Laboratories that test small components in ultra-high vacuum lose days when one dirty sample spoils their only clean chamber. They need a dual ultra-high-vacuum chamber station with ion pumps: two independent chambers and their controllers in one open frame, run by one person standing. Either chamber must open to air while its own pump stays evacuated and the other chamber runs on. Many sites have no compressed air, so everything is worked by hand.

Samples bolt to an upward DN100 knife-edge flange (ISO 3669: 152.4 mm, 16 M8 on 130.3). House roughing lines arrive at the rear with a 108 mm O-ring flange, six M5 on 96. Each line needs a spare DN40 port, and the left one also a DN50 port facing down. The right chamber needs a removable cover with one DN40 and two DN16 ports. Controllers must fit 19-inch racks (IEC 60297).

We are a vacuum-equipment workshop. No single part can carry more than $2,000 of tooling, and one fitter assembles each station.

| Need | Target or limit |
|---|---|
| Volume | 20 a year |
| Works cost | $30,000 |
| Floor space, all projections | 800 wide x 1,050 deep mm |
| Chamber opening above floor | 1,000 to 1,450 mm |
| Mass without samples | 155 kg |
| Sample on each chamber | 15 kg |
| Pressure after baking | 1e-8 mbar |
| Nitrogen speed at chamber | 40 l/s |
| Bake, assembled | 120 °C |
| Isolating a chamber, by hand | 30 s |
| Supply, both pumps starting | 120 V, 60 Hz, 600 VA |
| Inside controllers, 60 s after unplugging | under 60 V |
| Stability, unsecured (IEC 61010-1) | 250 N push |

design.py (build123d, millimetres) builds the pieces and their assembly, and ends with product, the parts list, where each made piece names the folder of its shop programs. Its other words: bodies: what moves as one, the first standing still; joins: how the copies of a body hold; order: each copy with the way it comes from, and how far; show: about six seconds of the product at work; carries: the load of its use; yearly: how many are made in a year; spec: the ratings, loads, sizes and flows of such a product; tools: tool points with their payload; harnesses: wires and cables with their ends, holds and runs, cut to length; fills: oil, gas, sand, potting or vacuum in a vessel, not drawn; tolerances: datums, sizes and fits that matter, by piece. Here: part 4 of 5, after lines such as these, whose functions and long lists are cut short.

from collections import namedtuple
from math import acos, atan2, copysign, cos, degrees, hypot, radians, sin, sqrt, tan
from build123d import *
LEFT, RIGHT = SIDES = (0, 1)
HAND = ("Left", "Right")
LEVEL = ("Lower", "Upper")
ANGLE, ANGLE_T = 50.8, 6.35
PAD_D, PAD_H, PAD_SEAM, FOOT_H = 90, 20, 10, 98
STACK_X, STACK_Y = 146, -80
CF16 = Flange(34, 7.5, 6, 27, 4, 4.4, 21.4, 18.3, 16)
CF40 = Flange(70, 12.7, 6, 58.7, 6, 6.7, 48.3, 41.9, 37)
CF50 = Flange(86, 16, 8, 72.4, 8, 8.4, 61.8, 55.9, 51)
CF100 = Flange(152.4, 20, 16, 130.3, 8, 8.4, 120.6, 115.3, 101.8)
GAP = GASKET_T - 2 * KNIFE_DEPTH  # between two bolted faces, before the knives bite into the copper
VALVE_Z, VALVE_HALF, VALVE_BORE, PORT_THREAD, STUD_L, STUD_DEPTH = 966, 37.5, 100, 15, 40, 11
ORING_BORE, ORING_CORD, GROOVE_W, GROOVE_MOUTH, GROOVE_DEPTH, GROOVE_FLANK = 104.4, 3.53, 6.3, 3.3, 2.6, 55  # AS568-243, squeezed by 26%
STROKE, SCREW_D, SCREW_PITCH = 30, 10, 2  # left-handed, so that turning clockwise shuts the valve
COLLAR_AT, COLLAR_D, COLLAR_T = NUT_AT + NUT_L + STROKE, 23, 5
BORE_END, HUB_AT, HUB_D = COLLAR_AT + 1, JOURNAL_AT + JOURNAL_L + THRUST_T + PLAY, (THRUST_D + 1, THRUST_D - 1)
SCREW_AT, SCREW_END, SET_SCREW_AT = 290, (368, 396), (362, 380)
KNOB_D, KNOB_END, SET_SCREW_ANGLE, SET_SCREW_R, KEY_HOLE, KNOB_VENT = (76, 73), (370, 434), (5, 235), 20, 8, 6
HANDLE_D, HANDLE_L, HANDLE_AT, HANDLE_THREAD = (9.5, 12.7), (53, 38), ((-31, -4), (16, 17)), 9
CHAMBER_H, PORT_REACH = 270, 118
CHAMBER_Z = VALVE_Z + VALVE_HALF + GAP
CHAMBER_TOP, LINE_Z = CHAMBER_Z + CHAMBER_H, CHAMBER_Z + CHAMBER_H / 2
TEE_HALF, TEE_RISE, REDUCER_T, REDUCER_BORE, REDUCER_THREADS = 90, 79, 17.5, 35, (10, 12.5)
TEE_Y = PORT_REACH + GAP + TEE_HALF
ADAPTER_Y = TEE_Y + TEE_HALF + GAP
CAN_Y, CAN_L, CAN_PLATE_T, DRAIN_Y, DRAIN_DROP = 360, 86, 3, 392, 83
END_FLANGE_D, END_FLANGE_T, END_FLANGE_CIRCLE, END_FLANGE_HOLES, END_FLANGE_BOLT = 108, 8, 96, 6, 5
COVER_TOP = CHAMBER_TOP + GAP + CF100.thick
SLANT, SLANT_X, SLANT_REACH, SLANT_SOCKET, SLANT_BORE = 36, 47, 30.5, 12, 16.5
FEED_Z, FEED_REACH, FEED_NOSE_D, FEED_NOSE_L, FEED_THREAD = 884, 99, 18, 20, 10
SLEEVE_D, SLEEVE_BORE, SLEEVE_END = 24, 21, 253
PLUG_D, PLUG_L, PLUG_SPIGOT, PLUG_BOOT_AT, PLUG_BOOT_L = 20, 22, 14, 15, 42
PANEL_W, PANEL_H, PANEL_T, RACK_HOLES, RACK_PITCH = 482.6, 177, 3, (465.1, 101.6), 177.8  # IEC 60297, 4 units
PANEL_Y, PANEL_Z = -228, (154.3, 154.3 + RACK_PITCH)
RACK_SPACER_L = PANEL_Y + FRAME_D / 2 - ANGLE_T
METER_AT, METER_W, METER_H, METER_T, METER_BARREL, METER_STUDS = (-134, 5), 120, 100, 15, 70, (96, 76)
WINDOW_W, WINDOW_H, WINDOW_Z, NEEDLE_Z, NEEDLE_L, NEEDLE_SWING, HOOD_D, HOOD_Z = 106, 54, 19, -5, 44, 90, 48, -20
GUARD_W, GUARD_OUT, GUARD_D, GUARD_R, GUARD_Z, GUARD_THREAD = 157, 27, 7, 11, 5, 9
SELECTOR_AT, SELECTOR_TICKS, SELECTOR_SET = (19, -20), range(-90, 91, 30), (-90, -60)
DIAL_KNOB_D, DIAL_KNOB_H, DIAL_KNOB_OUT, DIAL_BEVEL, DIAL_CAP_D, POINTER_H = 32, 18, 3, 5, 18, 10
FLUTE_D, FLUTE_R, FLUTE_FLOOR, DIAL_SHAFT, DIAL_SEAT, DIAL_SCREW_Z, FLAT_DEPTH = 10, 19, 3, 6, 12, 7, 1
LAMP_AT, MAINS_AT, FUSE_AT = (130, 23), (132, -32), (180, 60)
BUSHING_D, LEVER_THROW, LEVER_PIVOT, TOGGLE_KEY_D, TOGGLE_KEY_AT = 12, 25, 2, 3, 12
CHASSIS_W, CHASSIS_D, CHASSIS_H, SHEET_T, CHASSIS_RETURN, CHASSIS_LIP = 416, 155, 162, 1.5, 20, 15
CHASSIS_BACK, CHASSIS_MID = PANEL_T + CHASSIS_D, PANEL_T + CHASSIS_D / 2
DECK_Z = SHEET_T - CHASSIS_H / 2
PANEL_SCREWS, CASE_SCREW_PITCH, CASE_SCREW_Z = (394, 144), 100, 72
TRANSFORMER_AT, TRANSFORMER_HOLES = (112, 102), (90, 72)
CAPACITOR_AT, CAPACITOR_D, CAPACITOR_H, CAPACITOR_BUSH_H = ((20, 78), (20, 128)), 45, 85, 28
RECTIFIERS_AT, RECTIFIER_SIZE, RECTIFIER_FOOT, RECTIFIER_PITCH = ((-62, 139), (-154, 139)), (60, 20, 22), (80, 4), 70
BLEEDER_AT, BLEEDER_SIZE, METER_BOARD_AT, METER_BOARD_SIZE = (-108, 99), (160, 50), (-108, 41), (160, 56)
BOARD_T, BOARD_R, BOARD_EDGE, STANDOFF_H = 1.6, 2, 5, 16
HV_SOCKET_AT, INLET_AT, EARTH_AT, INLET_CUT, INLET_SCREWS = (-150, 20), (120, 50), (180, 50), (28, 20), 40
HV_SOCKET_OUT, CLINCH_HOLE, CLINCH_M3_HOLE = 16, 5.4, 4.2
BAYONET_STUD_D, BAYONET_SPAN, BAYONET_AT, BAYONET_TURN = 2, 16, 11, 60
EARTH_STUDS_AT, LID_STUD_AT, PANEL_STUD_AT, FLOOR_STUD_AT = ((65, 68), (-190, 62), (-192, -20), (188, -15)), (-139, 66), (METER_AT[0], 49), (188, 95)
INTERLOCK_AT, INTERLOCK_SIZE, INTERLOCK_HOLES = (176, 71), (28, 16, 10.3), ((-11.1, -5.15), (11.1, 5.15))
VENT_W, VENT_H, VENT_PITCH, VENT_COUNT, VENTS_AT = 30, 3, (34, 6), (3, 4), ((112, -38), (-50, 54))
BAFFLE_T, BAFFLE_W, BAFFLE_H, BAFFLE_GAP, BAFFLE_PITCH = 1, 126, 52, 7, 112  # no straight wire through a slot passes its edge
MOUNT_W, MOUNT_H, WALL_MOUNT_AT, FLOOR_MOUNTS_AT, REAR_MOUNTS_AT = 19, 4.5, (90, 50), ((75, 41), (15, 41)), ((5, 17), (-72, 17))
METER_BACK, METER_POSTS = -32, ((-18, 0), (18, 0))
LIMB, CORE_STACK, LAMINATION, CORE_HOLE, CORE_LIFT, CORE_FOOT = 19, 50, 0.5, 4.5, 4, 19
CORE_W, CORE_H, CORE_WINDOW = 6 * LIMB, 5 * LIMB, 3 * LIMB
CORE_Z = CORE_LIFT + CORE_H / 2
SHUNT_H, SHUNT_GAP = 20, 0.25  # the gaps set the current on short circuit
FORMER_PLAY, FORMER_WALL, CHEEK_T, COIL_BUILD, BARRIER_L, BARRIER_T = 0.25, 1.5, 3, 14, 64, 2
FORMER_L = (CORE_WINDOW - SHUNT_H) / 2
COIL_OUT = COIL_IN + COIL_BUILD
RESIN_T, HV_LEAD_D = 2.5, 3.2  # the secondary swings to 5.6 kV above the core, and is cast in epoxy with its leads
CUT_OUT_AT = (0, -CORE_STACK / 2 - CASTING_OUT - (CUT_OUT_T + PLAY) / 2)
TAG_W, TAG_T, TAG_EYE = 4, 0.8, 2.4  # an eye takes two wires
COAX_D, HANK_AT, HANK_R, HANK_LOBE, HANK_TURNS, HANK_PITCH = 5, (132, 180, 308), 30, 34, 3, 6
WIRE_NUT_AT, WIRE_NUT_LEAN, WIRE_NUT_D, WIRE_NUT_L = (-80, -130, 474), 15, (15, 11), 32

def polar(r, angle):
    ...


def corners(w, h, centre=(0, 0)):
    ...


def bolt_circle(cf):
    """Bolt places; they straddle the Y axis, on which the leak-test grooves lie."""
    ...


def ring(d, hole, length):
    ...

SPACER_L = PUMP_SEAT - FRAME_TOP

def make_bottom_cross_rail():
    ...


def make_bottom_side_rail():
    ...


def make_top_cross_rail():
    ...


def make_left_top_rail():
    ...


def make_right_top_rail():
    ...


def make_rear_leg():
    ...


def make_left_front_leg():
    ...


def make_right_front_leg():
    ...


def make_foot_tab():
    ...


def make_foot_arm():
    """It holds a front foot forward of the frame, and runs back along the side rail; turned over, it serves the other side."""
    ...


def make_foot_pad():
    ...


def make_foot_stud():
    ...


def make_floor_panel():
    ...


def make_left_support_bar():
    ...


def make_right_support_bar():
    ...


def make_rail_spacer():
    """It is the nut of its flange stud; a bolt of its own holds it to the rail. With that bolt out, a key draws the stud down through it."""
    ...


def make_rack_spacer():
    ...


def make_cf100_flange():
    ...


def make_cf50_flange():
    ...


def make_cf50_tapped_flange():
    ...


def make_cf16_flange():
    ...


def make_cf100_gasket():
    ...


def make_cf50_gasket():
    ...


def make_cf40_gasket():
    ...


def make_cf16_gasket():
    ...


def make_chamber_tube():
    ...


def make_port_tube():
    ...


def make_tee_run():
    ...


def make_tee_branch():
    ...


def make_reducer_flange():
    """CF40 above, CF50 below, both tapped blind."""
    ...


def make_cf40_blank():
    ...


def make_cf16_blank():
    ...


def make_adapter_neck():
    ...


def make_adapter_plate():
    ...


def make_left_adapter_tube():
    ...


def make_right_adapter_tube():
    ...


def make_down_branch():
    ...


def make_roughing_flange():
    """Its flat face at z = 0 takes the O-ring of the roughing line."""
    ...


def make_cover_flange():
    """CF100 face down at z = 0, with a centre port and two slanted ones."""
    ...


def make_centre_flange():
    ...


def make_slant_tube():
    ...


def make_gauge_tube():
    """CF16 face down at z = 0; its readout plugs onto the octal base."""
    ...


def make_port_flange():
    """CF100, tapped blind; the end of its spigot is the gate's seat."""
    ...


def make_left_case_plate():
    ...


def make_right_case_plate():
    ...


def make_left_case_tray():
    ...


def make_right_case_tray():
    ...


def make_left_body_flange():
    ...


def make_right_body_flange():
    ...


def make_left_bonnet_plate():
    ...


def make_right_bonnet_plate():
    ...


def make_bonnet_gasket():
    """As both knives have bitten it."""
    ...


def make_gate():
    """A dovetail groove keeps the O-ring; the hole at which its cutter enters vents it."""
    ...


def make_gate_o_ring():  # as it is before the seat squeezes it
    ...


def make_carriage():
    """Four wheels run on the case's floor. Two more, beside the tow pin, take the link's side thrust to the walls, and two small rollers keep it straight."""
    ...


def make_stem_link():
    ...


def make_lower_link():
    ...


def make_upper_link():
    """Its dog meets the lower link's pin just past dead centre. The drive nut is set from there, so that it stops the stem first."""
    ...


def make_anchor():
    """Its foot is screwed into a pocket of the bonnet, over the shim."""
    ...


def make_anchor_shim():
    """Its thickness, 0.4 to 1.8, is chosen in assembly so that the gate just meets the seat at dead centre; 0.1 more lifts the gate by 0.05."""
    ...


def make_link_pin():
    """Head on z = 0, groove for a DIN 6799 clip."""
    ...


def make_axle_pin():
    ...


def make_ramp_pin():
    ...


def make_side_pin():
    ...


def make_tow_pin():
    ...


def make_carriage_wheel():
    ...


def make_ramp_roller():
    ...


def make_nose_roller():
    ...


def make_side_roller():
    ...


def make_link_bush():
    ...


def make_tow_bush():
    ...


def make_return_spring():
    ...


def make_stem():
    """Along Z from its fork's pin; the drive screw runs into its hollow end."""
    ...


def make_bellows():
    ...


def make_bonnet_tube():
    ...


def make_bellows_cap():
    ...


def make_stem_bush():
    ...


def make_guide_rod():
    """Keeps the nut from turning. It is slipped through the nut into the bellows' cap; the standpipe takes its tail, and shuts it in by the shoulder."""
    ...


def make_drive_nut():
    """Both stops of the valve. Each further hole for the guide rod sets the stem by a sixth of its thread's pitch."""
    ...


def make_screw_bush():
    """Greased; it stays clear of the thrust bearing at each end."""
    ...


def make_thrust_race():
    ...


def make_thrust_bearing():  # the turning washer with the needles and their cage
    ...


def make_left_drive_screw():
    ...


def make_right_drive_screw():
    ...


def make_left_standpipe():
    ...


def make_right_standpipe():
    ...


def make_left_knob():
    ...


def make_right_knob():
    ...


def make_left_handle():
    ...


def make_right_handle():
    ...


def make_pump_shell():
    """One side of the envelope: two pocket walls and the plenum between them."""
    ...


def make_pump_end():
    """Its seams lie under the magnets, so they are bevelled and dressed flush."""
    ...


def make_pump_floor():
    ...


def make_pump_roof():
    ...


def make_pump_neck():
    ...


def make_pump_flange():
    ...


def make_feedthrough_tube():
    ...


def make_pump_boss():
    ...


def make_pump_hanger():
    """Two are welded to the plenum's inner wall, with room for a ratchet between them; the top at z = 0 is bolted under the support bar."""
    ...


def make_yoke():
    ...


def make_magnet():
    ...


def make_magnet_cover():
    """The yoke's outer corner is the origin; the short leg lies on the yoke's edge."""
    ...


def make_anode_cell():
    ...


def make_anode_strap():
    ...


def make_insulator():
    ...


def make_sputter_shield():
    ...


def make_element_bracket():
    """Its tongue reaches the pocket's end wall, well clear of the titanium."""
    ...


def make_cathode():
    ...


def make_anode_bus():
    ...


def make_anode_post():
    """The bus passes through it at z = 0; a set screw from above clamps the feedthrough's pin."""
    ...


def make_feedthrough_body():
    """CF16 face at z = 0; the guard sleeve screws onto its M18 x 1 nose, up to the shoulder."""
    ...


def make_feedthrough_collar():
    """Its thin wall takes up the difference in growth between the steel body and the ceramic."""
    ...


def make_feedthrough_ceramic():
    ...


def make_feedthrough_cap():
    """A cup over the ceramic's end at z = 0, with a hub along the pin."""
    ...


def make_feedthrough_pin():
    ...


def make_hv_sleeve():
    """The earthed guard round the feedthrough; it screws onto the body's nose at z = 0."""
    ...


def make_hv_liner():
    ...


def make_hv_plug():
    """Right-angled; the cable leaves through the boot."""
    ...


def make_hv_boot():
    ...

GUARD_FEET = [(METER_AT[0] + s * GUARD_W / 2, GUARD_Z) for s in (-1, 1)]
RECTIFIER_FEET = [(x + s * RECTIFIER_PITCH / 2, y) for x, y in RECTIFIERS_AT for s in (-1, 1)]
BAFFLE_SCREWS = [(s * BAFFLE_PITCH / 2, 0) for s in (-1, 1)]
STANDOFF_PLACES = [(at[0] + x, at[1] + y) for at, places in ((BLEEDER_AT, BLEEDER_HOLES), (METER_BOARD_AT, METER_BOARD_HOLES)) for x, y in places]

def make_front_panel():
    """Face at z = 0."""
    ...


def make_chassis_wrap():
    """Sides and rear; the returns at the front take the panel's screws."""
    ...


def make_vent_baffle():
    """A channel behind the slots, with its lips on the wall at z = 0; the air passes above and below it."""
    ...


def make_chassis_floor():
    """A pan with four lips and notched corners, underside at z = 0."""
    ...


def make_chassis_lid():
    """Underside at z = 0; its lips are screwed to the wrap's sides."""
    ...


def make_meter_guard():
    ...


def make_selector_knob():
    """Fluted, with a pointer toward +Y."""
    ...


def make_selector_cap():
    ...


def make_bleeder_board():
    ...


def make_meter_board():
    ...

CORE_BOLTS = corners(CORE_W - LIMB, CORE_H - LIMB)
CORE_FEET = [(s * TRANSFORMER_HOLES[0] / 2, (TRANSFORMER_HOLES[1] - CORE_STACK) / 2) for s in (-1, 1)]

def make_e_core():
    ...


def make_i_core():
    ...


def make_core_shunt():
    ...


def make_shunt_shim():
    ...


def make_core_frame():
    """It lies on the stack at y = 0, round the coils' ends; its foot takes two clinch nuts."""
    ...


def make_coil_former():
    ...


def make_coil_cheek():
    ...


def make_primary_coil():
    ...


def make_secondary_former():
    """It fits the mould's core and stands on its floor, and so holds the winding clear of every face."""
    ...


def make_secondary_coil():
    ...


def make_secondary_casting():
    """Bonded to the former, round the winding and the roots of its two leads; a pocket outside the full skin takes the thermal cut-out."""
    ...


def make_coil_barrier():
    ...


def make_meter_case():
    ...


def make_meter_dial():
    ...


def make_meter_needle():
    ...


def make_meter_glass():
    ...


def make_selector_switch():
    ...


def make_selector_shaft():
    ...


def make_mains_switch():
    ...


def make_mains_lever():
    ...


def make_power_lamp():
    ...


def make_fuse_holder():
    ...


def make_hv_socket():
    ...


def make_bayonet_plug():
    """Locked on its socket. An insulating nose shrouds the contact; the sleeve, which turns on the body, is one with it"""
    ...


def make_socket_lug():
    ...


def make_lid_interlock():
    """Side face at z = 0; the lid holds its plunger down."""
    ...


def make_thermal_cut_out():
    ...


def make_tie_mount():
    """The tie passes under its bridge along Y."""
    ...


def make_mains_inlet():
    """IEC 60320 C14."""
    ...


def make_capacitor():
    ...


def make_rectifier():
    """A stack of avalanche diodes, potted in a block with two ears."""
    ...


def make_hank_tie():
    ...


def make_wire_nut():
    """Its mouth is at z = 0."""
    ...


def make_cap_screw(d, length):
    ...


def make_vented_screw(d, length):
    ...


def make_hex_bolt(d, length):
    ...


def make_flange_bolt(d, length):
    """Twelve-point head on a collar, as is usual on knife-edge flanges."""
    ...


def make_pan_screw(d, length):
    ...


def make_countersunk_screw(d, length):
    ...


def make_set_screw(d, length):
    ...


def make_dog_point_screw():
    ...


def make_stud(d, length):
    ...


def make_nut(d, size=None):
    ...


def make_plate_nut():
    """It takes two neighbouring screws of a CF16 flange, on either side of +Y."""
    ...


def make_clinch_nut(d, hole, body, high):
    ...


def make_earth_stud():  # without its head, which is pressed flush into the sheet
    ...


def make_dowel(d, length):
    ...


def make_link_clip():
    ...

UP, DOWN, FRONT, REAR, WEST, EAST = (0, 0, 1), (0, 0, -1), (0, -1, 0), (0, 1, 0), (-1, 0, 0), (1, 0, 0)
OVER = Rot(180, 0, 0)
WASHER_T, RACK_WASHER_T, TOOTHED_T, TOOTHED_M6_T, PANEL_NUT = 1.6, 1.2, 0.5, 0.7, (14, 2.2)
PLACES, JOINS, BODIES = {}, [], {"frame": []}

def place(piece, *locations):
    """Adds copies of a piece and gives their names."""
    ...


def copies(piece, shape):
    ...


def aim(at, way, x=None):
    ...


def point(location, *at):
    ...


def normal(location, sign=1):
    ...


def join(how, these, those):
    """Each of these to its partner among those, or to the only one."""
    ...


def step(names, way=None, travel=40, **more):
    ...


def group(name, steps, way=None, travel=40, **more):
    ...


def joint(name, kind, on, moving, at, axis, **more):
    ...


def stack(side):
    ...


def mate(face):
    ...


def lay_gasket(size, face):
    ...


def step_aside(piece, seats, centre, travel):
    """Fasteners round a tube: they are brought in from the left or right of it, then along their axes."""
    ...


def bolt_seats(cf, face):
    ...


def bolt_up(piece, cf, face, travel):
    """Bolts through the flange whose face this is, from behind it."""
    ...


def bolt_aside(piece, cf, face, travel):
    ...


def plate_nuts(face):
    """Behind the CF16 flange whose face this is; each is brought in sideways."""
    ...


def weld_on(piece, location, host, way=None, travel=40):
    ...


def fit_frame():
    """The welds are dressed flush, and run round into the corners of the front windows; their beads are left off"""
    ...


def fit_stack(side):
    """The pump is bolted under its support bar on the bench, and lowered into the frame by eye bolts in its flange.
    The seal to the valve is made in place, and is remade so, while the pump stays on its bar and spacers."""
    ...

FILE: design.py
def fit_chamber(side):
    hand, axis = HAND[side].lower(), stack(side)
    line = axis * aim((0, 0, LINE_Z), REAR)  # its Y points down
    foot, top, port = axis * Pos(0, 0, CHAMBER_Z) * OVER, axis * Pos(0, 0, CHAMBER_TOP), line * Pos(0, 0, PORT_REACH)
    tube = place("Chamber tube", axis * Pos(0, 0, CHAMBER_Z + CF100.thick / 2))
    branch = weld_on("Port tube", line, tube)
    steps = [lay_gasket("CF100", mate(foot))]
    steps += group(f"{hand} chamber", [step(tube), branch, weld_on("CF50 flange", port, branch["put"]), weld_on("CF100 flange", foot, tube), weld_on("CF100 flange", top, tube)], UP)
    steps += bolt_aside("Flange bolt M8x30", CF100, foot, 32)

    tee_top, tee_end = axis * Pos(0, TEE_Y, LINE_Z + TEE_RISE), line * Pos(0, 0, TEE_Y + TEE_HALF)
    run = place("Tee run", line * Pos(0, 0, TEE_Y - TEE_HALF + CF50.thick / 2) * Rot(0, 0, 180))
    branch = weld_on("Tee branch", axis * Pos(0, TEE_Y, LINE_Z), run)
    steps.append(lay_gasket("CF50", port))
    steps += group(f"{hand} tee", [step(run), branch, weld_on("CF50 flange", tee_top, branch["put"]), weld_on("CF50 tapped flange", mate(port), run), weld_on("CF50 tapped flange", tee_end, run)], REAR)
    reducer = tee_top * Pos(0, 0, GAP + REDUCER_T)
    steps += [*bolt_aside("Flange bolt M8x35", CF50, port, 36), lay_gasket("CF50", tee_top), step(place("Reducer flange", reducer), UP), *bolt_aside("Hex bolt M8x25", CF50, tee_top, 26)]
    steps += [lay_gasket("CF40", reducer), step(place("CF40 blank", mate(reducer)), UP), bolt_up(("Hex bolt M6x20", "Flange bolt M6x20")[side], CF40, mate(reducer), 25)]

    neck = place("Adapter neck", line * Pos(0, 0, ADAPTER_Y + CF50.thick / 2))
    wall = weld_on("Adapter plate", line * Pos(0, 0, CAN_Y), neck)
    can = weld_on(f"{HAND[side]} adapter tube", line * Pos(0, 0, CAN_Y), wall["put"])
    adapter = [step(neck), weld_on("CF50 flange", mate(tee_end), neck), wall, can]
    if side == LEFT:
        down = axis * Pos(0, DRAIN_Y, LINE_Z) * OVER
        branch = weld_on("Down branch", down, can["put"])
        seats = [down * Pos(x, y, DRAIN_DROP - CF50.thick) * OVER for x, y in bolt_circle(CF50)]
        adapter += [branch, weld_on("CF50 tapped flange", down * Pos(0, 0, DRAIN_DROP), branch["put"])]
        adapter += [step(place("Stud M8x50", *[seat * Pos(0, 0, 8) for seat in seats]), DOWN), *step_aside("Nut M8", seats, down, 10)]
    adapter.append(weld_on("Roughing flange", line * Pos(0, 0, CAN_Y + CAN_L + END_FLANGE_T / 2), can["put"]))
    return steps + [lay_gasket("CF50", tee_end), *group(f"{hand} adapter", adapter, REAR), *bolt_aside("Flange bolt M8x35", CF50, mate(tee_end), 36)]


def fit_cover():
    top = stack(RIGHT) * Pos(0, 0, CHAMBER_TOP)
    cover, centre = place("Cover flange", top * Pos(0, 0, GAP)), stack(RIGHT) * Pos(0, 0, COVER_TOP + CF40.thick)
    welds, caps = [step(cover), weld_on("Centre flange", centre, cover)], []
    for s in (-1, 1):
        slant = stack(RIGHT) * Pos(s * SLANT_X, 0, COVER_TOP) * Rot(0, s * SLANT, 0)
        tube, face = weld_on("Slant tube", slant * Pos(0, 0, -SLANT_SOCKET), cover), slant * Pos(0, 0, SLANT_REACH)
        welds += [tube, weld_on("CF16 flange", face, tube["put"])]
        cap = place("Gauge tube", face * Pos(0, 0, GAP)) if s < 0 else place("CF16 blank", mate(face))
        caps += [lay_gasket("CF16", face), step(cap, normal(face)), *plate_nuts(face)]
        for seat in bolt_seats(CF16, mate(face)):
            outward = seat.position - (face * Pos(0, 0, GAP + CF16.thick)).position
            caps.append(step(place("Cap screw M4x20", seat), path=[[20.5 * v for v in normal(face)], [round(0.6 * v, 2) for v in outward], [80 * v for v in normal(face)]]))
    caps += [lay_gasket("CF40", centre), step(place("CF40 blank", mate(centre)), UP), bolt_up("Flange bolt M6x20", CF40, mate(centre), 25)]
    above, below = [[top * Pos(x, y, z) * Rot(0, 0, 2 * degrees(atan2(y, x))) for x, y in sorted(bolt_circle(CF100), key=lambda at: -abs(at[0]))] for z in (GAP + CF100.thick, -CF100.thick)]
    # The four bolts under the slanted ports go in from below.
    return [lay_gasket("CF100", top), *group("cover", welds + caps, UP),
            *[step(place("Nut M8", at), REAR if at.position.Y > STACK_Y else FRONT, 70) for at in above[:4]],
            *step_aside("Hex bolt M8x50", [at * OVER for at in below[:4]], top, 52),
            step(place("Hex bolt M8x50", *above[4:]), UP, 52), *step_aside("Nut M8", [at * OVER for at in below[4:]], top, 15)]


def panel_face(level):
    return aim((0, PANEL_Y, PANEL_Z[level]), FRONT)


def rear_face(level, at):
    return aim((at[0], PANEL_Y + CHASSIS_BACK, PANEL_Z[level] + at[1]), REAR)


def fit_earth_studs(sheet, *faces, thick=SHEET_T):
    """Flush studs, pressed in from these outer faces; each takes one ring terminal."""
    studs, seats = place("Earth stud", *[face * OVER for face in faces]), [face * OVER * Pos(0, 0, thick + TAG_T) for face in faces]
    join("press", studs, sheet)
    return [step(studs, normal(faces[0]), 15), step(place("Toothed washer M4", *seats), normal(seats[0]), 15),
            step(place("Nut M4", *[seat * Pos(0, 0, TOOTHED_T) for seat in seats]), normal(seats[0]), 15)]


def fit_transformer(name, base):
    """Coils and shunts go onto the E's limbs, and the I closes it at the primary's end; varnish bonds them all."""
    core = base * Pos(0, 0, CORE_Z)
    limbs, yoke = place("E core", core), place("I core", core)
    sides = (core, core * Rot(0, 0, 180))

    top, low = core * Pos(0, 0, SHUNT_H / 2), core * Pos(0, 0, -CORE_WINDOW / 2)
    tube, winding = place("Secondary former", top), place("Secondary coil", top * Pos(0, 0, RESIN_T))
    casting, cut_out = place("Secondary casting", top), place("Thermal cut-out", top * Pos(*CUT_OUT_AT))
    join("overmould", casting * 2, winding + tube)
    join("glue", cut_out, casting)  # bedded in heat-conducting epoxy
    secondary = group(f"{name} secondary coil", [step(tube), step(winding, in_place="wound"), step(casting, in_place="poured"), step(cut_out, DOWN)], DOWN, 70)
    former, coil = place("Coil former", low), place("Primary coil", low * Pos(0, 0, CHEEK_T))
    cheeks = place("Coil cheek", low, low * Pos(0, 0, FORMER_L - CHEEK_T))
    barriers = place("Coil barrier", *[side * aim((LIMB + COIL_OUT, 0, (FORMER_L - CORE_WINDOW) / 2), EAST) for side in sides])
    primary = group(f"{name} primary coil", [step(former), step(cheeks[:1], DOWN), step(cheeks[1:], UP), step(coil, in_place="wound"), step(barriers[:1], EAST), step(barriers[1:], WEST)], DOWN, 70)
    join("glue", cheeks + coil, former)  # here and below, the impregnating varnish
    join("glue", barriers, coil)
    join("glue", casting + yoke, limbs)
    join("glue", cheeks[:1], yoke)
    shunts, frames = [], []
    for k, (side, way) in enumerate(zip(sides, (REAR, FRONT))):
        shunt = place("Core shunt", side * Pos(1.5 * LIMB, 0, 0))
        faces = [side * aim((x, 0, 0), out) for x, out in ((LIMB + SHUNT_GAP, WEST), (2 * LIMB - SHUNT_GAP, EAST))]
        shims = place("Shunt shim", *faces)
        join("glue", shims, shunt)
        join("glue", shims, limbs)
        shunts += group(f"{name} shunt {k + 1}", [step(shunt), *[step([shim], normal(face)) for shim, face in zip(shims, faces)]], FRONT, 80)
        seat = side * Pos(0, CORE_STACK / 2, 0)
        frame, nuts = place("Core frame", seat), place("Clinch nut", *[seat * Pos(*at, SHEET_T - CORE_Z) for at in CORE_FEET])
        join("press", nuts, frame)
        frames += group(f"{name} core frame {k + 1}", [step(frame), step(nuts, UP, 110)], way)
    bolts, nuts = [[core * aim((x, s * (CORE_STACK / 2 + SHEET_T), z), (0, s, 0)) for x, z in CORE_BOLTS] for s in (-1, 1)]
    steps = [step(limbs), *secondary, *shunts, *primary, step(yoke, DOWN), *frames, step(place("Cap screw M4x60", *bolts), FRONT, 80), step(place("Nut M4", *nuts), REAR)]
    return group(f"{name} transformer", steps, UP)

def fit_controller(level):
    name, unit, face = LEVEL[level].lower(), Pos(0, PANEL_Y, PANEL_Z[level]), panel_face(level)

    def behind(places, depth=PANEL_T):
        return [face * Pos(x, z, -depth) * OVER for x, z in places]

    def on_side(s, x, z):
        return [unit * aim((s * x, CHASSIS_MID + a * CASE_SCREW_PITCH / 2, z), (s, 0, 0)) for a in (-1, 1)]

    def side_nuts(sheet, x, z):
        pairs = {s: place("Clinch nut M3", *[at * OVER for at in on_side(s, x, z)]) for s in (-1, 1)}
        join("press", pairs[-1] + pairs[1], sheet)
        return [step(pair, (-s, 0, 0), 10) for s, pair in pairs.items()]

    def side_screws(x, z):
        return [step(place("Pan screw M3x6", *on_side(s, x, z)), (s, 0, 0), 12) for s in (-1, 1)]

    # Panel
    meter, selector, mains = [face * Pos(*at) for at in (METER_AT, SELECTOR_AT, MAINS_AT)]
    case, dial, glass = [place(f"Meter {part}", meter) for part in ("case", "dial", "glass")]
    needle = place("Meter needle", meter * Pos(0, NEEDLE_Z) * Rot(0, 0, NEEDLE_SWING / 2))
    pointer = selector * Rot(0, 0, -SELECTOR_SET[level])
    switch, shaft = place("Selector switch", selector), place("Selector shaft", pointer)
    knob, cap = place("Selector knob", pointer * Pos(0, 0, DIAL_KNOB_OUT)), place("Selector cap", pointer * Pos(0, 0, DIAL_KNOB_OUT + DIAL_KNOB_H))
    grub = pointer * aim((0, -10, DIAL_KNOB_OUT + DIAL_SCREW_Z), FRONT)
    set_screw = place("Set screw M4x8", grub)
    toggle, lever = place("Mains switch", mains), place("Mains lever", mains * Pos(0, 0, LEVER_PIVOT) * Rot(LEVER_THROW, 0, 0))
    join("glue", cap, knob)
    join("glue", glass, case)
    panel, fittings = place("Front panel", face), {"Power lamp": LAMP_AT, "Fuse holder": FUSE_AT}
    front = [
        step(panel), *fit_earth_studs(panel, face * Pos(*PANEL_STUD_AT), thick=PANEL_T),
        step(case + dial + glass + needle, FRONT, 50),
        step(place("Nut M4", *behind(corners(*METER_STUDS, METER_AT))), REAR, 12),
        step(place("Meter guard", face * Pos(METER_AT[0], GUARD_Z)), FRONT), step(place("Pan screw M4x10", *behind(GUARD_FEET)), REAR, 15),
        step(switch + shaft, REAR), step(toggle + lever, path=[[0, 8.5, 0], [0, 0, 2.3], [0, *polar(30, LEVER_THROW)]]),
        step(place("Panel nut", selector), FRONT), step(place("Panel nut", mains), path=[[0, -5.5, 0], [0, 0, -2.1], [0, *polar(-30, LEVER_THROW)]]),
        step([copy for piece, at in fittings.items() for copy in place(piece, face * Pos(*at))], FRONT), step(place("Panel nut", *behind(fittings.values())), REAR),
        step(knob, FRONT), step(set_screw, normal(grub), 20), step(cap, FRONT),
    ]
    joint(f"{name} selector", "hinge", "frame", shaft + knob + cap + set_screw, point(selector), REAR, range=[SELECTOR_TICKS[k] - SELECTOR_SET[level] for k in (0, -1)], holds_by=switch + shaft)
    joint(f"{name} mains", "hinge", "frame", lever, point(mains, 0, 0, LEVER_PIVOT), WEST, range=[0, 2 * LEVER_THROW], holds_by=toggle + lever)
    joint(f"{name} needle", "hinge", "frame", needle, point(meter, 0, NEEDLE_Z, METER_T - 7), REAR, range=[0, NEEDLE_SWING], holds_by="load")  # by its coil against a hairspring

    # Floor with the supply
    deck = unit * Pos(0, 0, DECK_Z)
    floor = place("Chassis floor", deck * Pos(0, CHASSIS_MID, -SHEET_T))
    standoffs = place("Standoff", *[deck * Pos(x, y, -SHEET_T) for x, y in STANDOFF_PLACES])
    mounts = place("Tie mount", *[deck * Pos(*at) for at in FLOOR_MOUNTS_AT])
    join("press", standoffs, floor)
    join("glue", mounts, floor)
    feet, shelf = corners(*TRANSFORMER_HOLES, TRANSFORMER_AT), STANDOFF_H - SHEET_T
    steps = [
        step(floor), step(standoffs, DOWN), *side_nuts(floor, CHASSIS_W / 2 - 2 * SHEET_T, -CASE_SCREW_Z), *fit_earth_studs(floor, deck * Pos(*FLOOR_STUD_AT, -SHEET_T) * OVER),
        step(mounts, UP), *fit_transformer(name, deck * Pos(*TRANSFORMER_AT)),
        step(place("Pan screw M4x10", *[deck * Pos(x, y, -SHEET_T) * OVER for x, y in feet]), DOWN),
        step(place("Capacitor", *[deck * Pos(*at) for at in CAPACITOR_AT]), UP), step(place("Nut M8", *[deck * Pos(*at, -SHEET_T) * OVER for at in CAPACITOR_AT]), DOWN),
        step(place("Rectifier", *[deck * Pos(*at) for at in RECTIFIERS_AT]), UP),
        step(place("Pan screw M4x10", *[deck * Pos(*at, RECTIFIER_FOOT[1]) for at in RECTIFIER_FEET]), UP),
        step(place("Nut M4", *[deck * Pos(*at, -SHEET_T) * OVER for at in RECTIFIER_FEET]), DOWN),
        step(place("Bleeder board", deck * Pos(*BLEEDER_AT, shelf)) + place("Meter board", deck * Pos(*METER_BOARD_AT, shelf)), UP),
        step(place("Pan screw M3x6", *[deck * Pos(x, y, shelf + BOARD_T) for x, y in STANDOFF_PLACES]), UP),
    ]

    # Case
    wrap = place("Chassis wrap", unit * Pos(0, CHASSIS_MID, 0))
    clinch = place("Clinch nut", *behind(corners(*PANEL_SCREWS), PANEL_T + SHEET_T))
    earth, inlet, socket, interlock = [rear_face(level, at) for at in (EARTH_AT, INLET_AT, HV_SOCKET_AT, INTERLOCK_AT)]
    inside = Pos(0, 0, -SHEET_T) * OVER
    ears = [inlet * Pos(s * INLET_SCREWS / 2, 0) for s in (-1, 1)]
    rear_nuts = place("Clinch nut", earth * inside) + place("Clinch nut M3", *[ear * inside for ear in ears])
    left_mount, right_mount = [unit * aim((s * (CHASSIS_W / 2 - SHEET_T), *WALL_MOUNT_AT), (-s, 0, 0)) for s in (-1, 1)]
    mounts = place("Tie mount", right_mount, *[rear_face(level, at) * inside for at in REAR_MOUNTS_AT], left_mount)
    join("press", clinch + rear_nuts, wrap)
    join("glue", mounts, wrap)
    baffles = []
    for k, at in enumerate(VENTS_AT):
        seat = rear_face(level, at) * inside
        baffle, posts = place("Vent baffle", seat), place("Baffle standoff", *[seat * Pos(*hole, BAFFLE_GAP + BAFFLE_T) * OVER for hole in BAFFLE_SCREWS])
        join("press", posts, baffle)
        baffles += group(f"{name} baffle {k + 1}", [step(baffle), step(posts, FRONT, 10)], FRONT)
        baffles.append(step(place("Pan screw M3x6", *[seat * Pos(*hole, -SHEET_T) * OVER for hole in BAFFLE_SCREWS]), REAR))
    steps += group(f"{name} wrap", [
        step(wrap), step(clinch, REAR, 10), step(rear_nuts, FRONT, 10), *side_nuts(wrap, CHASSIS_W / 2 - SHEET_T, CASE_SCREW_Z), *baffles,
        *fit_earth_studs(wrap, *[rear_face(level, at) for at in EARTH_STUDS_AT]), step(mounts[:1], WEST), step(mounts[1:-1], FRONT), step(mounts[-1:], EAST),
        step(place("HV socket", socket) + place("Mains inlet", inlet), REAR),
        step(place("Socket lug", socket * inside), FRONT), step(place("Panel nut", socket * inside * Pos(0, 0, TAG_T)), FRONT),
        step(place("Pan screw M3x6", *[ear * Pos(0, 0, 3) for ear in ears]), REAR),
        step(place("Lid interlock", interlock * inside), FRONT),
        step(place("Pan screw M3x16", *[interlock * inside * Pos(*at, -SHEET_T) * OVER for at in INTERLOCK_HOLES]), REAR),
        step(place("Nut M3", *[interlock * inside * Pos(*at, INTERLOCK_SIZE[2]) for at in INTERLOCK_HOLES]), FRONT),
    ], UP, 200)

    steps += side_screws(CHASSIS_W / 2, -CASE_SCREW_Z)
    steps += [*group(f"{name} panel", front, FRONT, 60), step(place("Pan screw M4x10", *[face * Pos(*at) for at in corners(*PANEL_SCREWS)]), FRONT)]
    steps += [step(place("Nut M4", *[meter * Pos(*at, METER_BACK - TAG_T) * OVER for at in METER_POSTS]), REAR, 12)]
    roof = unit * Pos(0, CHASSIS_MID, CHASSIS_H / 2 + SHEET_T)
    lid = place("Chassis lid", roof)
    steps += [*group(f"{name} lid", [step(lid), *fit_earth_studs(lid, roof * Pos(*LID_STUD_AT, SHEET_T))], UP), *side_screws(CHASSIS_W / 2 + SHEET_T, CASE_SCREW_Z)]

    rack = corners(*RACK_HOLES)
    return [
        step(place("Cap screw M5x50", *[face * Pos(x, z, RACK_SPACER_L + ANGLE_T) for x, z in rack]), FRONT, 55), step(place("Rack spacer", *[face * Pos(*at) for at in rack]), REAR, 50),
        *group(f"{name} controller", steps, path=[[0, 80, 0], [0, 0, 30], [520, 0, 0]]),
        *[step(place(piece, *behind(pair, depth)), path=[[0, 60, 0], [pair[0][0], 0, 0]])
          for piece, depth in (("Rack washer", PANEL_T), ("Nut M5", PANEL_T + RACK_WASHER_T)) for pair in (rack[:2], rack[2:])],
    ]


def boot_place(side):
    return stack(side) * aim((0, SLEEVE_END + PLUG_BOOT_AT, FEED_Z), DOWN)


def fit_plugs():
    plugs = place("HV plug", *[stack(side) * aim((0, SLEEVE_END, FEED_Z), REAR) for side in SIDES])
    screws = place("Pan screw M3x6", *[stack(side) * Pos(0, SLEEVE_END - PLUG_SPIGOT / 2, FEED_Z + SLEEVE_D / 2) for side in SIDES])
    tags = [rear_face(level, EARTH_AT) * Pos(0, 0, (level + 1) * TAG_T) for level in (0, 1)]  # one earth tag below, two above
    return [step(place("Toothed washer M4", *tags), REAR), step(place("Earth screw", *[tag * Pos(0, 0, TOOTHED_T) for tag in tags]), REAR),
            step(plugs + place("HV boot", *map(boot_place, SIDES)), path=[[0, PLUG_SPIGOT + 1, 0], [0, 0, -80], [0, 120, 0]]), step(screws, UP),
            *[step(place("Bayonet plug", at), turn={"at": point(at), "axis": list(FRONT), "angle": BAYONET_TURN}, path=[[0, 60, 0]]) for at in PLACES["HV socket"]],
            step(place("Wire nut", Pos(*WIRE_NUT_AT) * Rot(0, WIRE_NUT_LEAN, 0)), FRONT, 200), step(place("Hank tie", Pos(*HANK_AT)), in_place="tied")]


ORDER = fit_frame()
for fit in (fit_stack, fit_chamber):
    ORDER += fit(LEFT) + fit(RIGHT)
ORDER += fit_cover() + fit_controller(0) + fit_controller(1) + fit_plugs()

if __name__ == "__main__":
    assembly = Compound(children=[
        *copies("Bottom cross rail", make_bottom_cross_rail()),  # Bottom cross rail
        *copies("Bottom side rail", make_bottom_side_rail()),  # Bottom side rail
        *copies("Top cross rail", make_top_cross_rail()),  # Top cross rail
        *copies("Left top rail", make_left_top_rail()),  # Left top rail
        *copies("Right top rail", make_right_top_rail()),  # Right top rail
        *copies("Left front leg", make_left_front_leg()),  # Left front leg
        *copies("Right front leg", make_right_front_leg()),  # Right front leg
        *copies("Rear leg", make_rear_leg()),  # Rear leg
        *copies("Foot tab", make_foot_tab()),  # Foot tab
        *copies("Foot arm", make_foot_arm()),  # Foot arm
        *copies("Foot pad", make_foot_pad()),  # Foot pad
        *copies("Foot stud", make_foot_stud()),  # Foot stud
        *copies("Floor panel", make_floor_panel()),  # Floor panel
        *copies("Left support bar", make_left_support_bar()),  # Left support bar
        *copies("Right support bar", make_right_support_bar()),  # Right support bar
        *copies("Rail spacer", make_rail_spacer()),  # Rail spacer
        *copies("Rack spacer", make_rack_spacer()),  # Rack spacer
        *copies("Chamber tube", make_chamber_tube()),  # Chamber tube
        *copies("Port tube", make_port_tube()),  # Port tube
        *copies("CF100 flange", make_cf100_flange()),  # CF100 flange
        *copies("CF50 flange", make_cf50_flange()),  # CF50 flange
        *copies("CF50 tapped flange", make_cf50_tapped_flange()),  # CF50 tapped flange
        *copies("CF16 flange", make_cf16_flange()),  # CF16 flange
        *copies("CF100 gasket", make_cf100_gasket()),  # CF100 gasket
        *copies("CF50 gasket", make_cf50_gasket()),  # CF50 gasket
        *copies("CF40 gasket", make_cf40_gasket()),  # CF40 gasket
        *copies("CF16 gasket", make_cf16_gasket()),  # CF16 gasket
        *copies("Tee run", make_tee_run()),  # Tee run
        *copies("Tee branch", make_tee_branch()),  # Tee branch
        *copies("Reducer flange", make_reducer_flange()),  # Reducer flange
        *copies("CF40 blank", make_cf40_blank()),  # CF40 blank
        *copies("CF16 blank", make_cf16_blank()),  # CF16 blank
        *copies("Adapter neck", make_adapter_neck()),  # Adapter neck
        *copies("Adapter plate", make_adapter_plate()),  # Adapter plate
        *copies("Left adapter tube", make_left_adapter_tube()),  # Left adapter tube
        *copies("Right adapter tube", make_right_adapter_tube()),  # Right adapter tube
        *copies("Down branch", make_down_branch()),  # Down branch
        *copies("Roughing flange", make_roughing_flange()),  # Roughing flange
        *copies("Cover flange", make_cover_flange()),  # Cover flange
        *copies("Centre flange", make_centre_flange()),  # Centre flange
        *copies("Slant tube", make_slant_tube()),  # Slant tube
        *copies("Gauge tube", make_gauge_tube()),  # Gauge tube
        *copies("Port flange", make_port_flange()),  # Port flange
        *copies("Left case plate", make_left_case_plate()),  # Left case plate
        *copies("Right case plate", make_right_case_plate()),  # Right case plate
        *copies("Left case tray", make_left_case_tray()),  # Left case tray
        *copies("Right case tray", make_right_case_tray()),  # Right case tray
        *copies("Left body flange", make_left_body_flange()),  # Left body flange
        *copies("Right body flange", make_right_body_flange()),  # Right body flange
        *copies("Left bonnet plate", make_left_bonnet_plate()),  # Left bonnet plate
        *copies("Right bonnet plate", make_right_bonnet_plate()),  # Right bonnet plate
        *copies("Bonnet gasket", make_bonnet_gasket()),  # Bonnet gasket
        *copies("Gate", make_gate()),  # Gate
        *copies("Gate O-ring", make_gate_o_ring()),  # Gate O-ring
        *copies("Carriage", make_carriage()),  # Carriage
        *copies("Ramp roller", make_ramp_roller()),  # Ramp roller
        *copies("Ramp pin", make_ramp_pin()),  # Ramp pin
        *copies("Stem link", make_stem_link()),  # Stem link
        *copies("Lower link", make_lower_link()),  # Lower link
        *copies("Upper link", make_upper_link()),  # Upper link
        *copies("Anchor", make_anchor()),  # Anchor
        *copies("Anchor shim", make_anchor_shim()),  # Anchor shim
        *copies("Link bush", make_link_bush()),  # Link bush
        *copies("Tow bush", make_tow_bush()),  # Tow bush
        *copies("Link pin", make_link_pin()),  # Link pin
        *copies("Axle pin", make_axle_pin()),  # Axle pin
        *copies("Side pin", make_side_pin()),  # Side pin
        *copies("Tow pin", make_tow_pin()),  # Tow pin
        *copies("Carriage wheel", make_carriage_wheel()),  # Carriage wheel
        *copies("Nose roller", make_nose_roller()),  # Nose roller
        *copies("Side roller", make_side_roller()),  # Side roller
        *copies("Return spring", make_return_spring()),  # Return spring
        *copies("Stem", make_stem()),  # Stem
        *copies("Bellows", make_bellows()),  # Bellows
        *copies("Bonnet tube", make_bonnet_tube()),  # Bonnet tube
        *copies("Bellows cap", make_bellows_cap()),  # Bellows cap
        *copies("Stem bush", make_stem_bush()),  # Stem bush
        *copies("Drive nut", make_drive_nut()),  # Drive nut
        *copies("Guide rod", make_guide_rod()),  # Guide rod
        *copies("Screw bush", make_screw_bush()),  # Screw bush
        *copies("Thrust race", make_thrust_race()),  # Thrust race
        *copies("Thrust bearing", make_thrust_bearing()),  # Thrust bearing
        *copies("Left drive screw", make_left_drive_screw()),  # Left drive screw
        *copies("Right drive screw", make_right_drive_screw()),  # Right drive screw
        *copies("Left standpipe", make_left_standpipe()),  # Left standpipe
        *copies("Right standpipe", make_right_standpipe()),  # Right standpipe
        *copies("Left knob", make_left_knob()),  # Left knob
        *copies("Right knob", make_right_knob()),  # Right knob
        *copies("Left handle", make_left_handle()),  # Left handle
        *copies("Right handle", make_right_handle()),  # Right handle
        *copies("Pump shell", make_pump_shell()),  # Pump shell
        *copies("Pump end", make_pump_end()),  # Pump end
        *copies("Pump floor", make_pump_floor()),  # Pump floor
        *copies("Pump roof", make_pump_roof()),  # Pump roof
        *copies("Pump neck", make_pump_neck()),  # Pump neck
        *copies("Pump flange", make_pump_flange()),  # Pump flange
        *copies("Pump boss", make_pump_boss()),  # Pump boss
        *copies("Pump hanger", make_pump_hanger()),  # Pump hanger
        *copies("Feedthrough tube", make_feedthrough_tube()),  # Feedthrough tube
        *copies("Yoke", make_yoke()),  # Yoke
        *copies("Magnet", make_magnet()),  # Magnet
        *copies("Magnet cover", make_magnet_cover()),  # Magnet cover
        *copies("Anode cell", make_anode_cell()),  # Anode cell
        *copies("Anode strap", make_anode_strap()),  # Anode strap
        *copies("Insulator", make_insulator()),  # Insulator
        *copies("Sputter shield", make_sputter_shield()),  # Sputter shield
        *copies("Element bracket", make_element_bracket()),  # Element bracket
        *copies("Cathode", make_cathode()),  # Cathode
        *copies("Anode bus", make_anode_bus()),  # Anode bus
        *copies("Anode post", make_anode_post()),  # Anode post
        *copies("Feedthrough body", make_feedthrough_body()),  # Feedthrough body
        *copies("Feedthrough collar", make_feedthrough_collar()),  # Feedthrough collar
        *copies("Feedthrough ceramic", make_feedthrough_ceramic()),  # Feedthrough ceramic
        *copies("Feedthrough cap", make_feedthrough_cap()),  # Feedthrough cap
        *copies("Feedthrough pin", make_feedthrough_pin()),  # Feedthrough pin
        *copies("HV sleeve", make_hv_sleeve()),  # HV sleeve
        *copies("HV liner", make_hv_liner()),  # HV liner
        *copies("HV plug", make_hv_plug()),  # HV plug
        *copies("HV boot", make_hv_boot()),  # HV boot
        *copies("Front panel", make_front_panel()),  # Front panel
        *copies("Chassis wrap", make_chassis_wrap()),  # Chassis wrap
        *copies("Chassis floor", make_chassis_floor()),  # Chassis floor
        *copies("Chassis lid", make_chassis_lid()),  # Chassis lid
        *copies("Vent baffle", make_vent_baffle()),  # Vent baffle
        *copies("Meter guard", make_meter_guard()),  # Meter guard
        *copies("Selector knob", make_selector_knob()),  # Selector knob
        *copies("Selector cap", make_selector_cap()),  # Selector cap
        *copies("Bleeder board", make_bleeder_board()),  # Bleeder board
        *copies("Meter board", make_meter_board()),  # Meter board
        *copies("E core", make_e_core()),  # E core
        *copies("I core", make_i_core()),  # I core
        *copies("Core shunt", make_core_shunt()),  # Core shunt
        *copies("Shunt shim", make_shunt_shim()),  # Shunt shim
        *copies("Core frame", make_core_frame()),  # Core frame
        *copies("Coil former", make_coil_former()),  # Coil former
        *copies("Coil cheek", make_coil_cheek()),  # Coil cheek
        *copies("Coil barrier", make_coil_barrier()),  # Coil barrier
        *copies("Primary coil", make_primary_coil()),  # Primary coil
        *copies("Secondary former", make_secondary_former()),  # Secondary former
        *copies("Secondary coil", make_secondary_coil()),  # Secondary coil
        *copies("Secondary casting", make_secondary_casting()),  # Secondary casting
        *copies("Meter case", make_meter_case()),  # Meter case
        *copies("Meter dial", make_meter_dial()),  # Meter dial
        *copies("Meter needle", make_meter_needle()),  # Meter needle
        *copies("Meter glass", make_meter_glass()),  # Meter glass
        *copies("Selector switch", make_selector_switch()),  # Selector switch
        *copies("Selector shaft", make_selector_shaft()),  # Selector shaft
        *copies("Mains switch", make_mains_switch()),  # Mains switch
        *copies("Mains lever", make_mains_lever()),  # Mains lever
        *copies("Power lamp", make_power_lamp()),  # Power lamp
        *copies("Fuse holder", make_fuse_holder()),  # Fuse holder
        *copies("Lid interlock", make_lid_interlock()),  # Lid interlock
        *copies("HV socket", make_hv_socket()),  # HV socket
        *copies("Bayonet plug", make_bayonet_plug()),  # Bayonet plug
        *copies("Thermal cut-out", make_thermal_cut_out()),  # Thermal cut-out
        *copies("Mains inlet", make_mains_inlet()),  # Mains inlet
        *copies("Capacitor", make_capacitor()),  # Capacitor
        *copies("Rectifier", make_rectifier()),  # Rectifier
        *copies("Socket lug", make_socket_lug()),  # Socket lug
        *copies("Tie mount", make_tie_mount()),  # Tie mount
        *copies("Hank tie", make_hank_tie()),  # Hank tie
        *copies("Wire nut", make_wire_nut()),  # Wire nut
        *copies("Earth stud", make_earth_stud()),  # Earth stud
        *copies("Panel nut", make_nut(BUSHING_D, PANEL_NUT)),  # Panel nut
        *copies("Standoff", ring(4.2, 3, STANDOFF_H)),  # Standoff
        *copies("Baffle standoff", ring(CLINCH_M3_HOLE, 3, BAFFLE_GAP + BAFFLE_T)),  # Baffle standoff
        *copies("Clinch nut", make_clinch_nut(4, CLINCH_HOLE, 7.9, 2)),  # Clinch nut
        *copies("Clinch nut M3", make_clinch_nut(3, CLINCH_M3_HOLE, 6.3, 1.5)),  # Clinch nut M3
        *copies("Earth screw", make_pan_screw(4, 8)),  # Earth screw
        *copies("Toothed washer M4", ring(8, 4.3, TOOTHED_T)),  # Toothed washer M4
        *copies("Toothed washer M6", ring(11, 6.4, TOOTHED_M6_T)),  # Toothed washer M6
        *copies("Flange bolt M8x30", make_flange_bolt(8, 30)),  # Flange bolt M8x30
        *copies("Flange bolt M8x35", make_flange_bolt(8, 35)),  # Flange bolt M8x35
        *copies("Flange bolt M6x20", make_flange_bolt(6, 20)),  # Flange bolt M6x20
        *copies("Hex bolt M6x16", make_hex_bolt(6, 16)),  # Hex bolt M6x16
        *copies("Hex bolt M6x20", make_hex_bolt(6, 20)),  # Hex bolt M6x20
        *copies("Hex bolt M8x16", make_hex_bolt(8, 16)),  # Hex bolt M8x16
        *copies("Hex bolt M8x25", make_hex_bolt(8, 25)),  # Hex bolt M8x25
        *copies("Hex bolt M8x50", make_hex_bolt(8, 50)),  # Hex bolt M8x50
        *copies("Cap screw M4x20", make_cap_screw(4, 20)),  # Cap screw M4x20
        *copies("Cap screw M4x60", make_cap_screw(4, 60)),  # Cap screw M4x60
        *copies("Cap screw M5x16", make_cap_screw(5, 16)),  # Cap screw M5x16
        *copies("Cap screw M5x50", make_cap_screw(5, 50)),  # Cap screw M5x50
        *copies("Cap screw M6x30", make_cap_screw(6, 30)),  # Cap screw M6x30
        *copies("Cap screw M6x40", make_cap_screw(6, 40)),  # Cap screw M6x40
        *copies("Cap screw M6x55", make_cap_screw(6, 55)),  # Cap screw M6x55
        *copies("Vented screw M4x10", make_vented_screw(4, 10)),  # Vented screw M4x10
        *copies("Countersunk screw M6x30", make_countersunk_screw(6, 30)),  # Countersunk screw M6x30
        *copies("Pan screw M3x6", make_pan_screw(3, 6)),  # Pan screw M3x6
        *copies("Pan screw M3x16", make_pan_screw(3, 16)),  # Pan screw M3x16
        *copies("Pan screw M4x10", make_pan_screw(4, 10)),  # Pan screw M4x10
        *copies("Set screw M4x8", make_set_screw(4, 8)),  # Set screw M4x8
        *copies("Set screw M6x16", make_dog_point_screw()),  # Set screw M6x16
        *copies("Set screw M8x40", make_set_screw(8, 40)),  # Set screw M8x40
        *copies("Stud M6x18", make_stud(6, 18)),  # Stud M6x18
        *copies("Stud M8x40", make_stud(8, 40)),  # Stud M8x40
        *copies("Stud M8x50", make_stud(8, 50)),  # Stud M8x50
        *copies("Nut M3", make_nut(3)),  # Nut M3
        *copies("Nut M4", make_nut(4)),  # Nut M4
        *copies("Nut M5", make_nut(5)),  # Nut M5
        *copies("Nut M6", make_nut(6)),  # Nut M6
        *copies("Nut M8", make_nut(8)),  # Nut M8
        *copies("Nut M10", make_nut(10)),  # Nut M10
        *copies("Plate nut", make_plate_nut()),  # Plate nut
        *copies("Washer M6", ring(12, 6.4, WASHER_T)),  # Washer M6
        *copies("Washer M8", ring(16, 8.4, WASHER_T)),  # Washer M8
        *copies("Washer M10", ring(20, 10.5, 2)),  # Washer M10
        *copies("Rack washer", ring(15, 5.3, RACK_WASHER_T)),  # Rack washer
        *copies("Dowel 4x14", make_dowel(4, 14)),  # Dowel 4x14
        *copies("Link clip", make_link_clip()),  # Link clip
    ])


# ---------------------------------------------------------------- the product
STAINLESS, FREE_CUTTING, PIN_STEEL = "stainless steel 304L", "stainless steel 303", "stainless steel 17-4PH"
FRAME_ALLOY, COPPER, BRONZE, ALUMINA = "aluminium 6061-T6", "copper OFHC", "phosphor bronze", "ceramic Al2O3"
BRIGHT, BARE, BLACK, PANEL_PAINT, CASE_PAINT = "stainless steel", "aluminium", "black anodised", "#6f7868 paint", "#a9b3a2 paint"
CORE_STEEL, PAPER = "electrical steel M400-50A", "#b89a68 plastic"
FOOT, METER = "levelling mount 90 mm, stud M10", "moving-coil panel meter 50 uA, 2000 ohm, 120 x 100"
SELECTOR, MAINS = "rotary switch, 2 poles, 7 positions with detent", "toggle switch, 2 poles, 250 V 6 A"
PLUG, THRUST = "right-angle high-voltage cable plug 7.5 kV with boot", "needle thrust bearing AXK 1024 with two washers AS 1024, 10 x 24 x 4"


def thread(male, d, pitch, start, end, at=(0, 0)):
    return {"male": male, "d": d, "pitch": pitch, "from": [*at, start], "to": [*at, end]}


def made(material=STAINLESS, finish=BRIGHT, *threads):
    return {"material": material, "finish": finish, **({"threads": list(threads)} if threads else {})}


def bought(name, material="stainless steel 304", finish=BRIGHT, grams=None, *threads):
    return {"bought": name, **made(material, finish, *threads), **({"grams": grams} if grams else {})}


def flange_bolt(d, pitch, length, grams):
    return bought(f"twelve-point flange bolt M{d}x{length}, A2, silver plated", "stainless steel 304", BRIGHT, grams, thread(True, d, pitch, 0, -length))


def flange_threads(cf, depth):
    return [thread(False, cf.bolt, 1.25, 0, -depth, at) for at in bolt_circle(cf)]


def knob_threads(side):
    """For the handle and the set screw."""
    axial = thread(False, 6, 1, KNOB_END[side] - HUB_AT, KNOB_END[side] - HUB_AT - HANDLE_THREAD - 1, HANDLE_AT[side])
    start, end = [[*polar(r, SET_SCREW_ANGLE[side]), SET_SCREW_AT[side] - HUB_AT] for r in (SET_SCREW_R, SCREW_D / 2)]
    return axial, {**axial, "from": start, "to": end}


LEAD_THREAD, BUSHING_THREAD = thread(True, SCREW_D, SCREW_PITCH, 0, COLLAR_AT - SCREW_AT - 4), thread(True, BUSHING_D, 0.75, 0, -12)
PIECES = {
    # Frame
    "Bottom cross rail": made(FRAME_ALLOY, BARE),
    "Bottom side rail": made(FRAME_ALLOY, BARE),
    "Top cross rail": made(FRAME_ALLOY, BARE),
    "Left top rail": made(FRAME_ALLOY, BARE),
    "Right top rail": made(FRAME_ALLOY, BARE),
    "Left front leg": made(FRAME_ALLOY, BARE),
    "Right front leg": made(FRAME_ALLOY, BARE),
    "Rear leg": made(FRAME_ALLOY, BARE),
    "Foot tab": made(FRAME_ALLOY, BARE),
    "Foot arm": made(FRAME_ALLOY, BARE),
    "Foot pad": bought(FOOT, "mild steel S235", "#d9cb48 paint", 420),
    "Foot stud": bought(FOOT, "mild steel S235", "zinc steel", 52, thread(True, 10, 1.5, PAD_H, FOOT_H - 10)),
    "Floor panel": made("aluminium 5052-H32", "#1d1e22 paint"),
    "Left support bar": made(FRAME_ALLOY, BARE),
    "Right support bar": made(FRAME_ALLOY, BARE),
    "Rail spacer": made("brass C360", "brass", thread(False, CF100.bolt, 1.25, 0, SPACER_L)),
    "Rack spacer": made(FRAME_ALLOY, BARE),
    # Chambers and roughing lines
    "Chamber tube": made(),
    "Port tube": made(),
    "CF100 flange": made(),
    "CF50 flange": made(),
    "CF50 tapped flange": made(STAINLESS, BRIGHT, *flange_threads(CF50, CF50.thick)),
    "CF16 flange": made(),
    "CF100 gasket": made(COPPER, "copper"),
    "CF50 gasket": made(COPPER, "copper"),
    "CF40 gasket": made(COPPER, "copper"),
    "CF16 gasket": made(COPPER, "copper"),
    "Tee run": made(),
    "Tee branch": made(),
    "Reducer flange": made(),
    "CF40 blank": made(),
    "CF16 blank": made(),
    "Adapter neck": made(),
    "Adapter plate": made(),
    "Left adapter tube": made(),
    "Right adapter tube": made(),
    "Down branch": made(),
    "Roughing flange": made(),
    "Cover flange": made(),
    "Centre flange": made(),
    "Slant tube": made(),
    "Gauge tube": bought("thermocouple vacuum gauge tube on a CF16 flange", STAINLESS, BRIGHT, 130),
    # Gate valves
    "Port flange": made(STAINLESS, BRIGHT, *flange_threads(CF100, PORT_THREAD)),

    "Left case plate": made(),
    "Right case plate": made(),
    "Left case tray": made(),
    "Right case tray": made(),
    "Left body flange": made(),
    "Right body flange": made(),
    "Left bonnet plate": made(),
    "Right bonnet plate": made(),
    "Bonnet gasket": {**made(COPPER, "copper"), "set": True},
    "Gate": made(),
    "Gate O-ring": bought(f"ORING {ORING_BORE}x{ORING_CORD}", "rubber FKM", "black rubber"),
    "Carriage": made(PIN_STEEL),  # its ramps bear 540 MPa under the rollers
    "Ramp roller": made(BRONZE, "bronze"),
    "Ramp pin": made(PIN_STEEL),
    "Stem link": made(),
    "Lower link": made(),
    "Upper link": made("stainless steel 304"),  # not welded, and the hardest worked link
    "Anchor": made(),
    "Anchor shim": made(),
    "Link bush": made(BRONZE, "bronze"),
    "Tow bush": made(BRONZE, "bronze"),
    "Link pin": made(PIN_STEEL, "silver plated"),  # against galling, as it runs dry in vacuum
    "Axle pin": made(PIN_STEEL, "silver plated"),
    "Side pin": made(PIN_STEEL, "silver plated"),
    "Tow pin": made(PIN_STEEL, "silver plated"),
    "Carriage wheel": made(BRONZE, "bronze"),
    "Nose roller": made(BRONZE, "bronze"),
    "Side roller": made(BRONZE, "bronze"),
    "Return spring": made("stainless steel 304"),
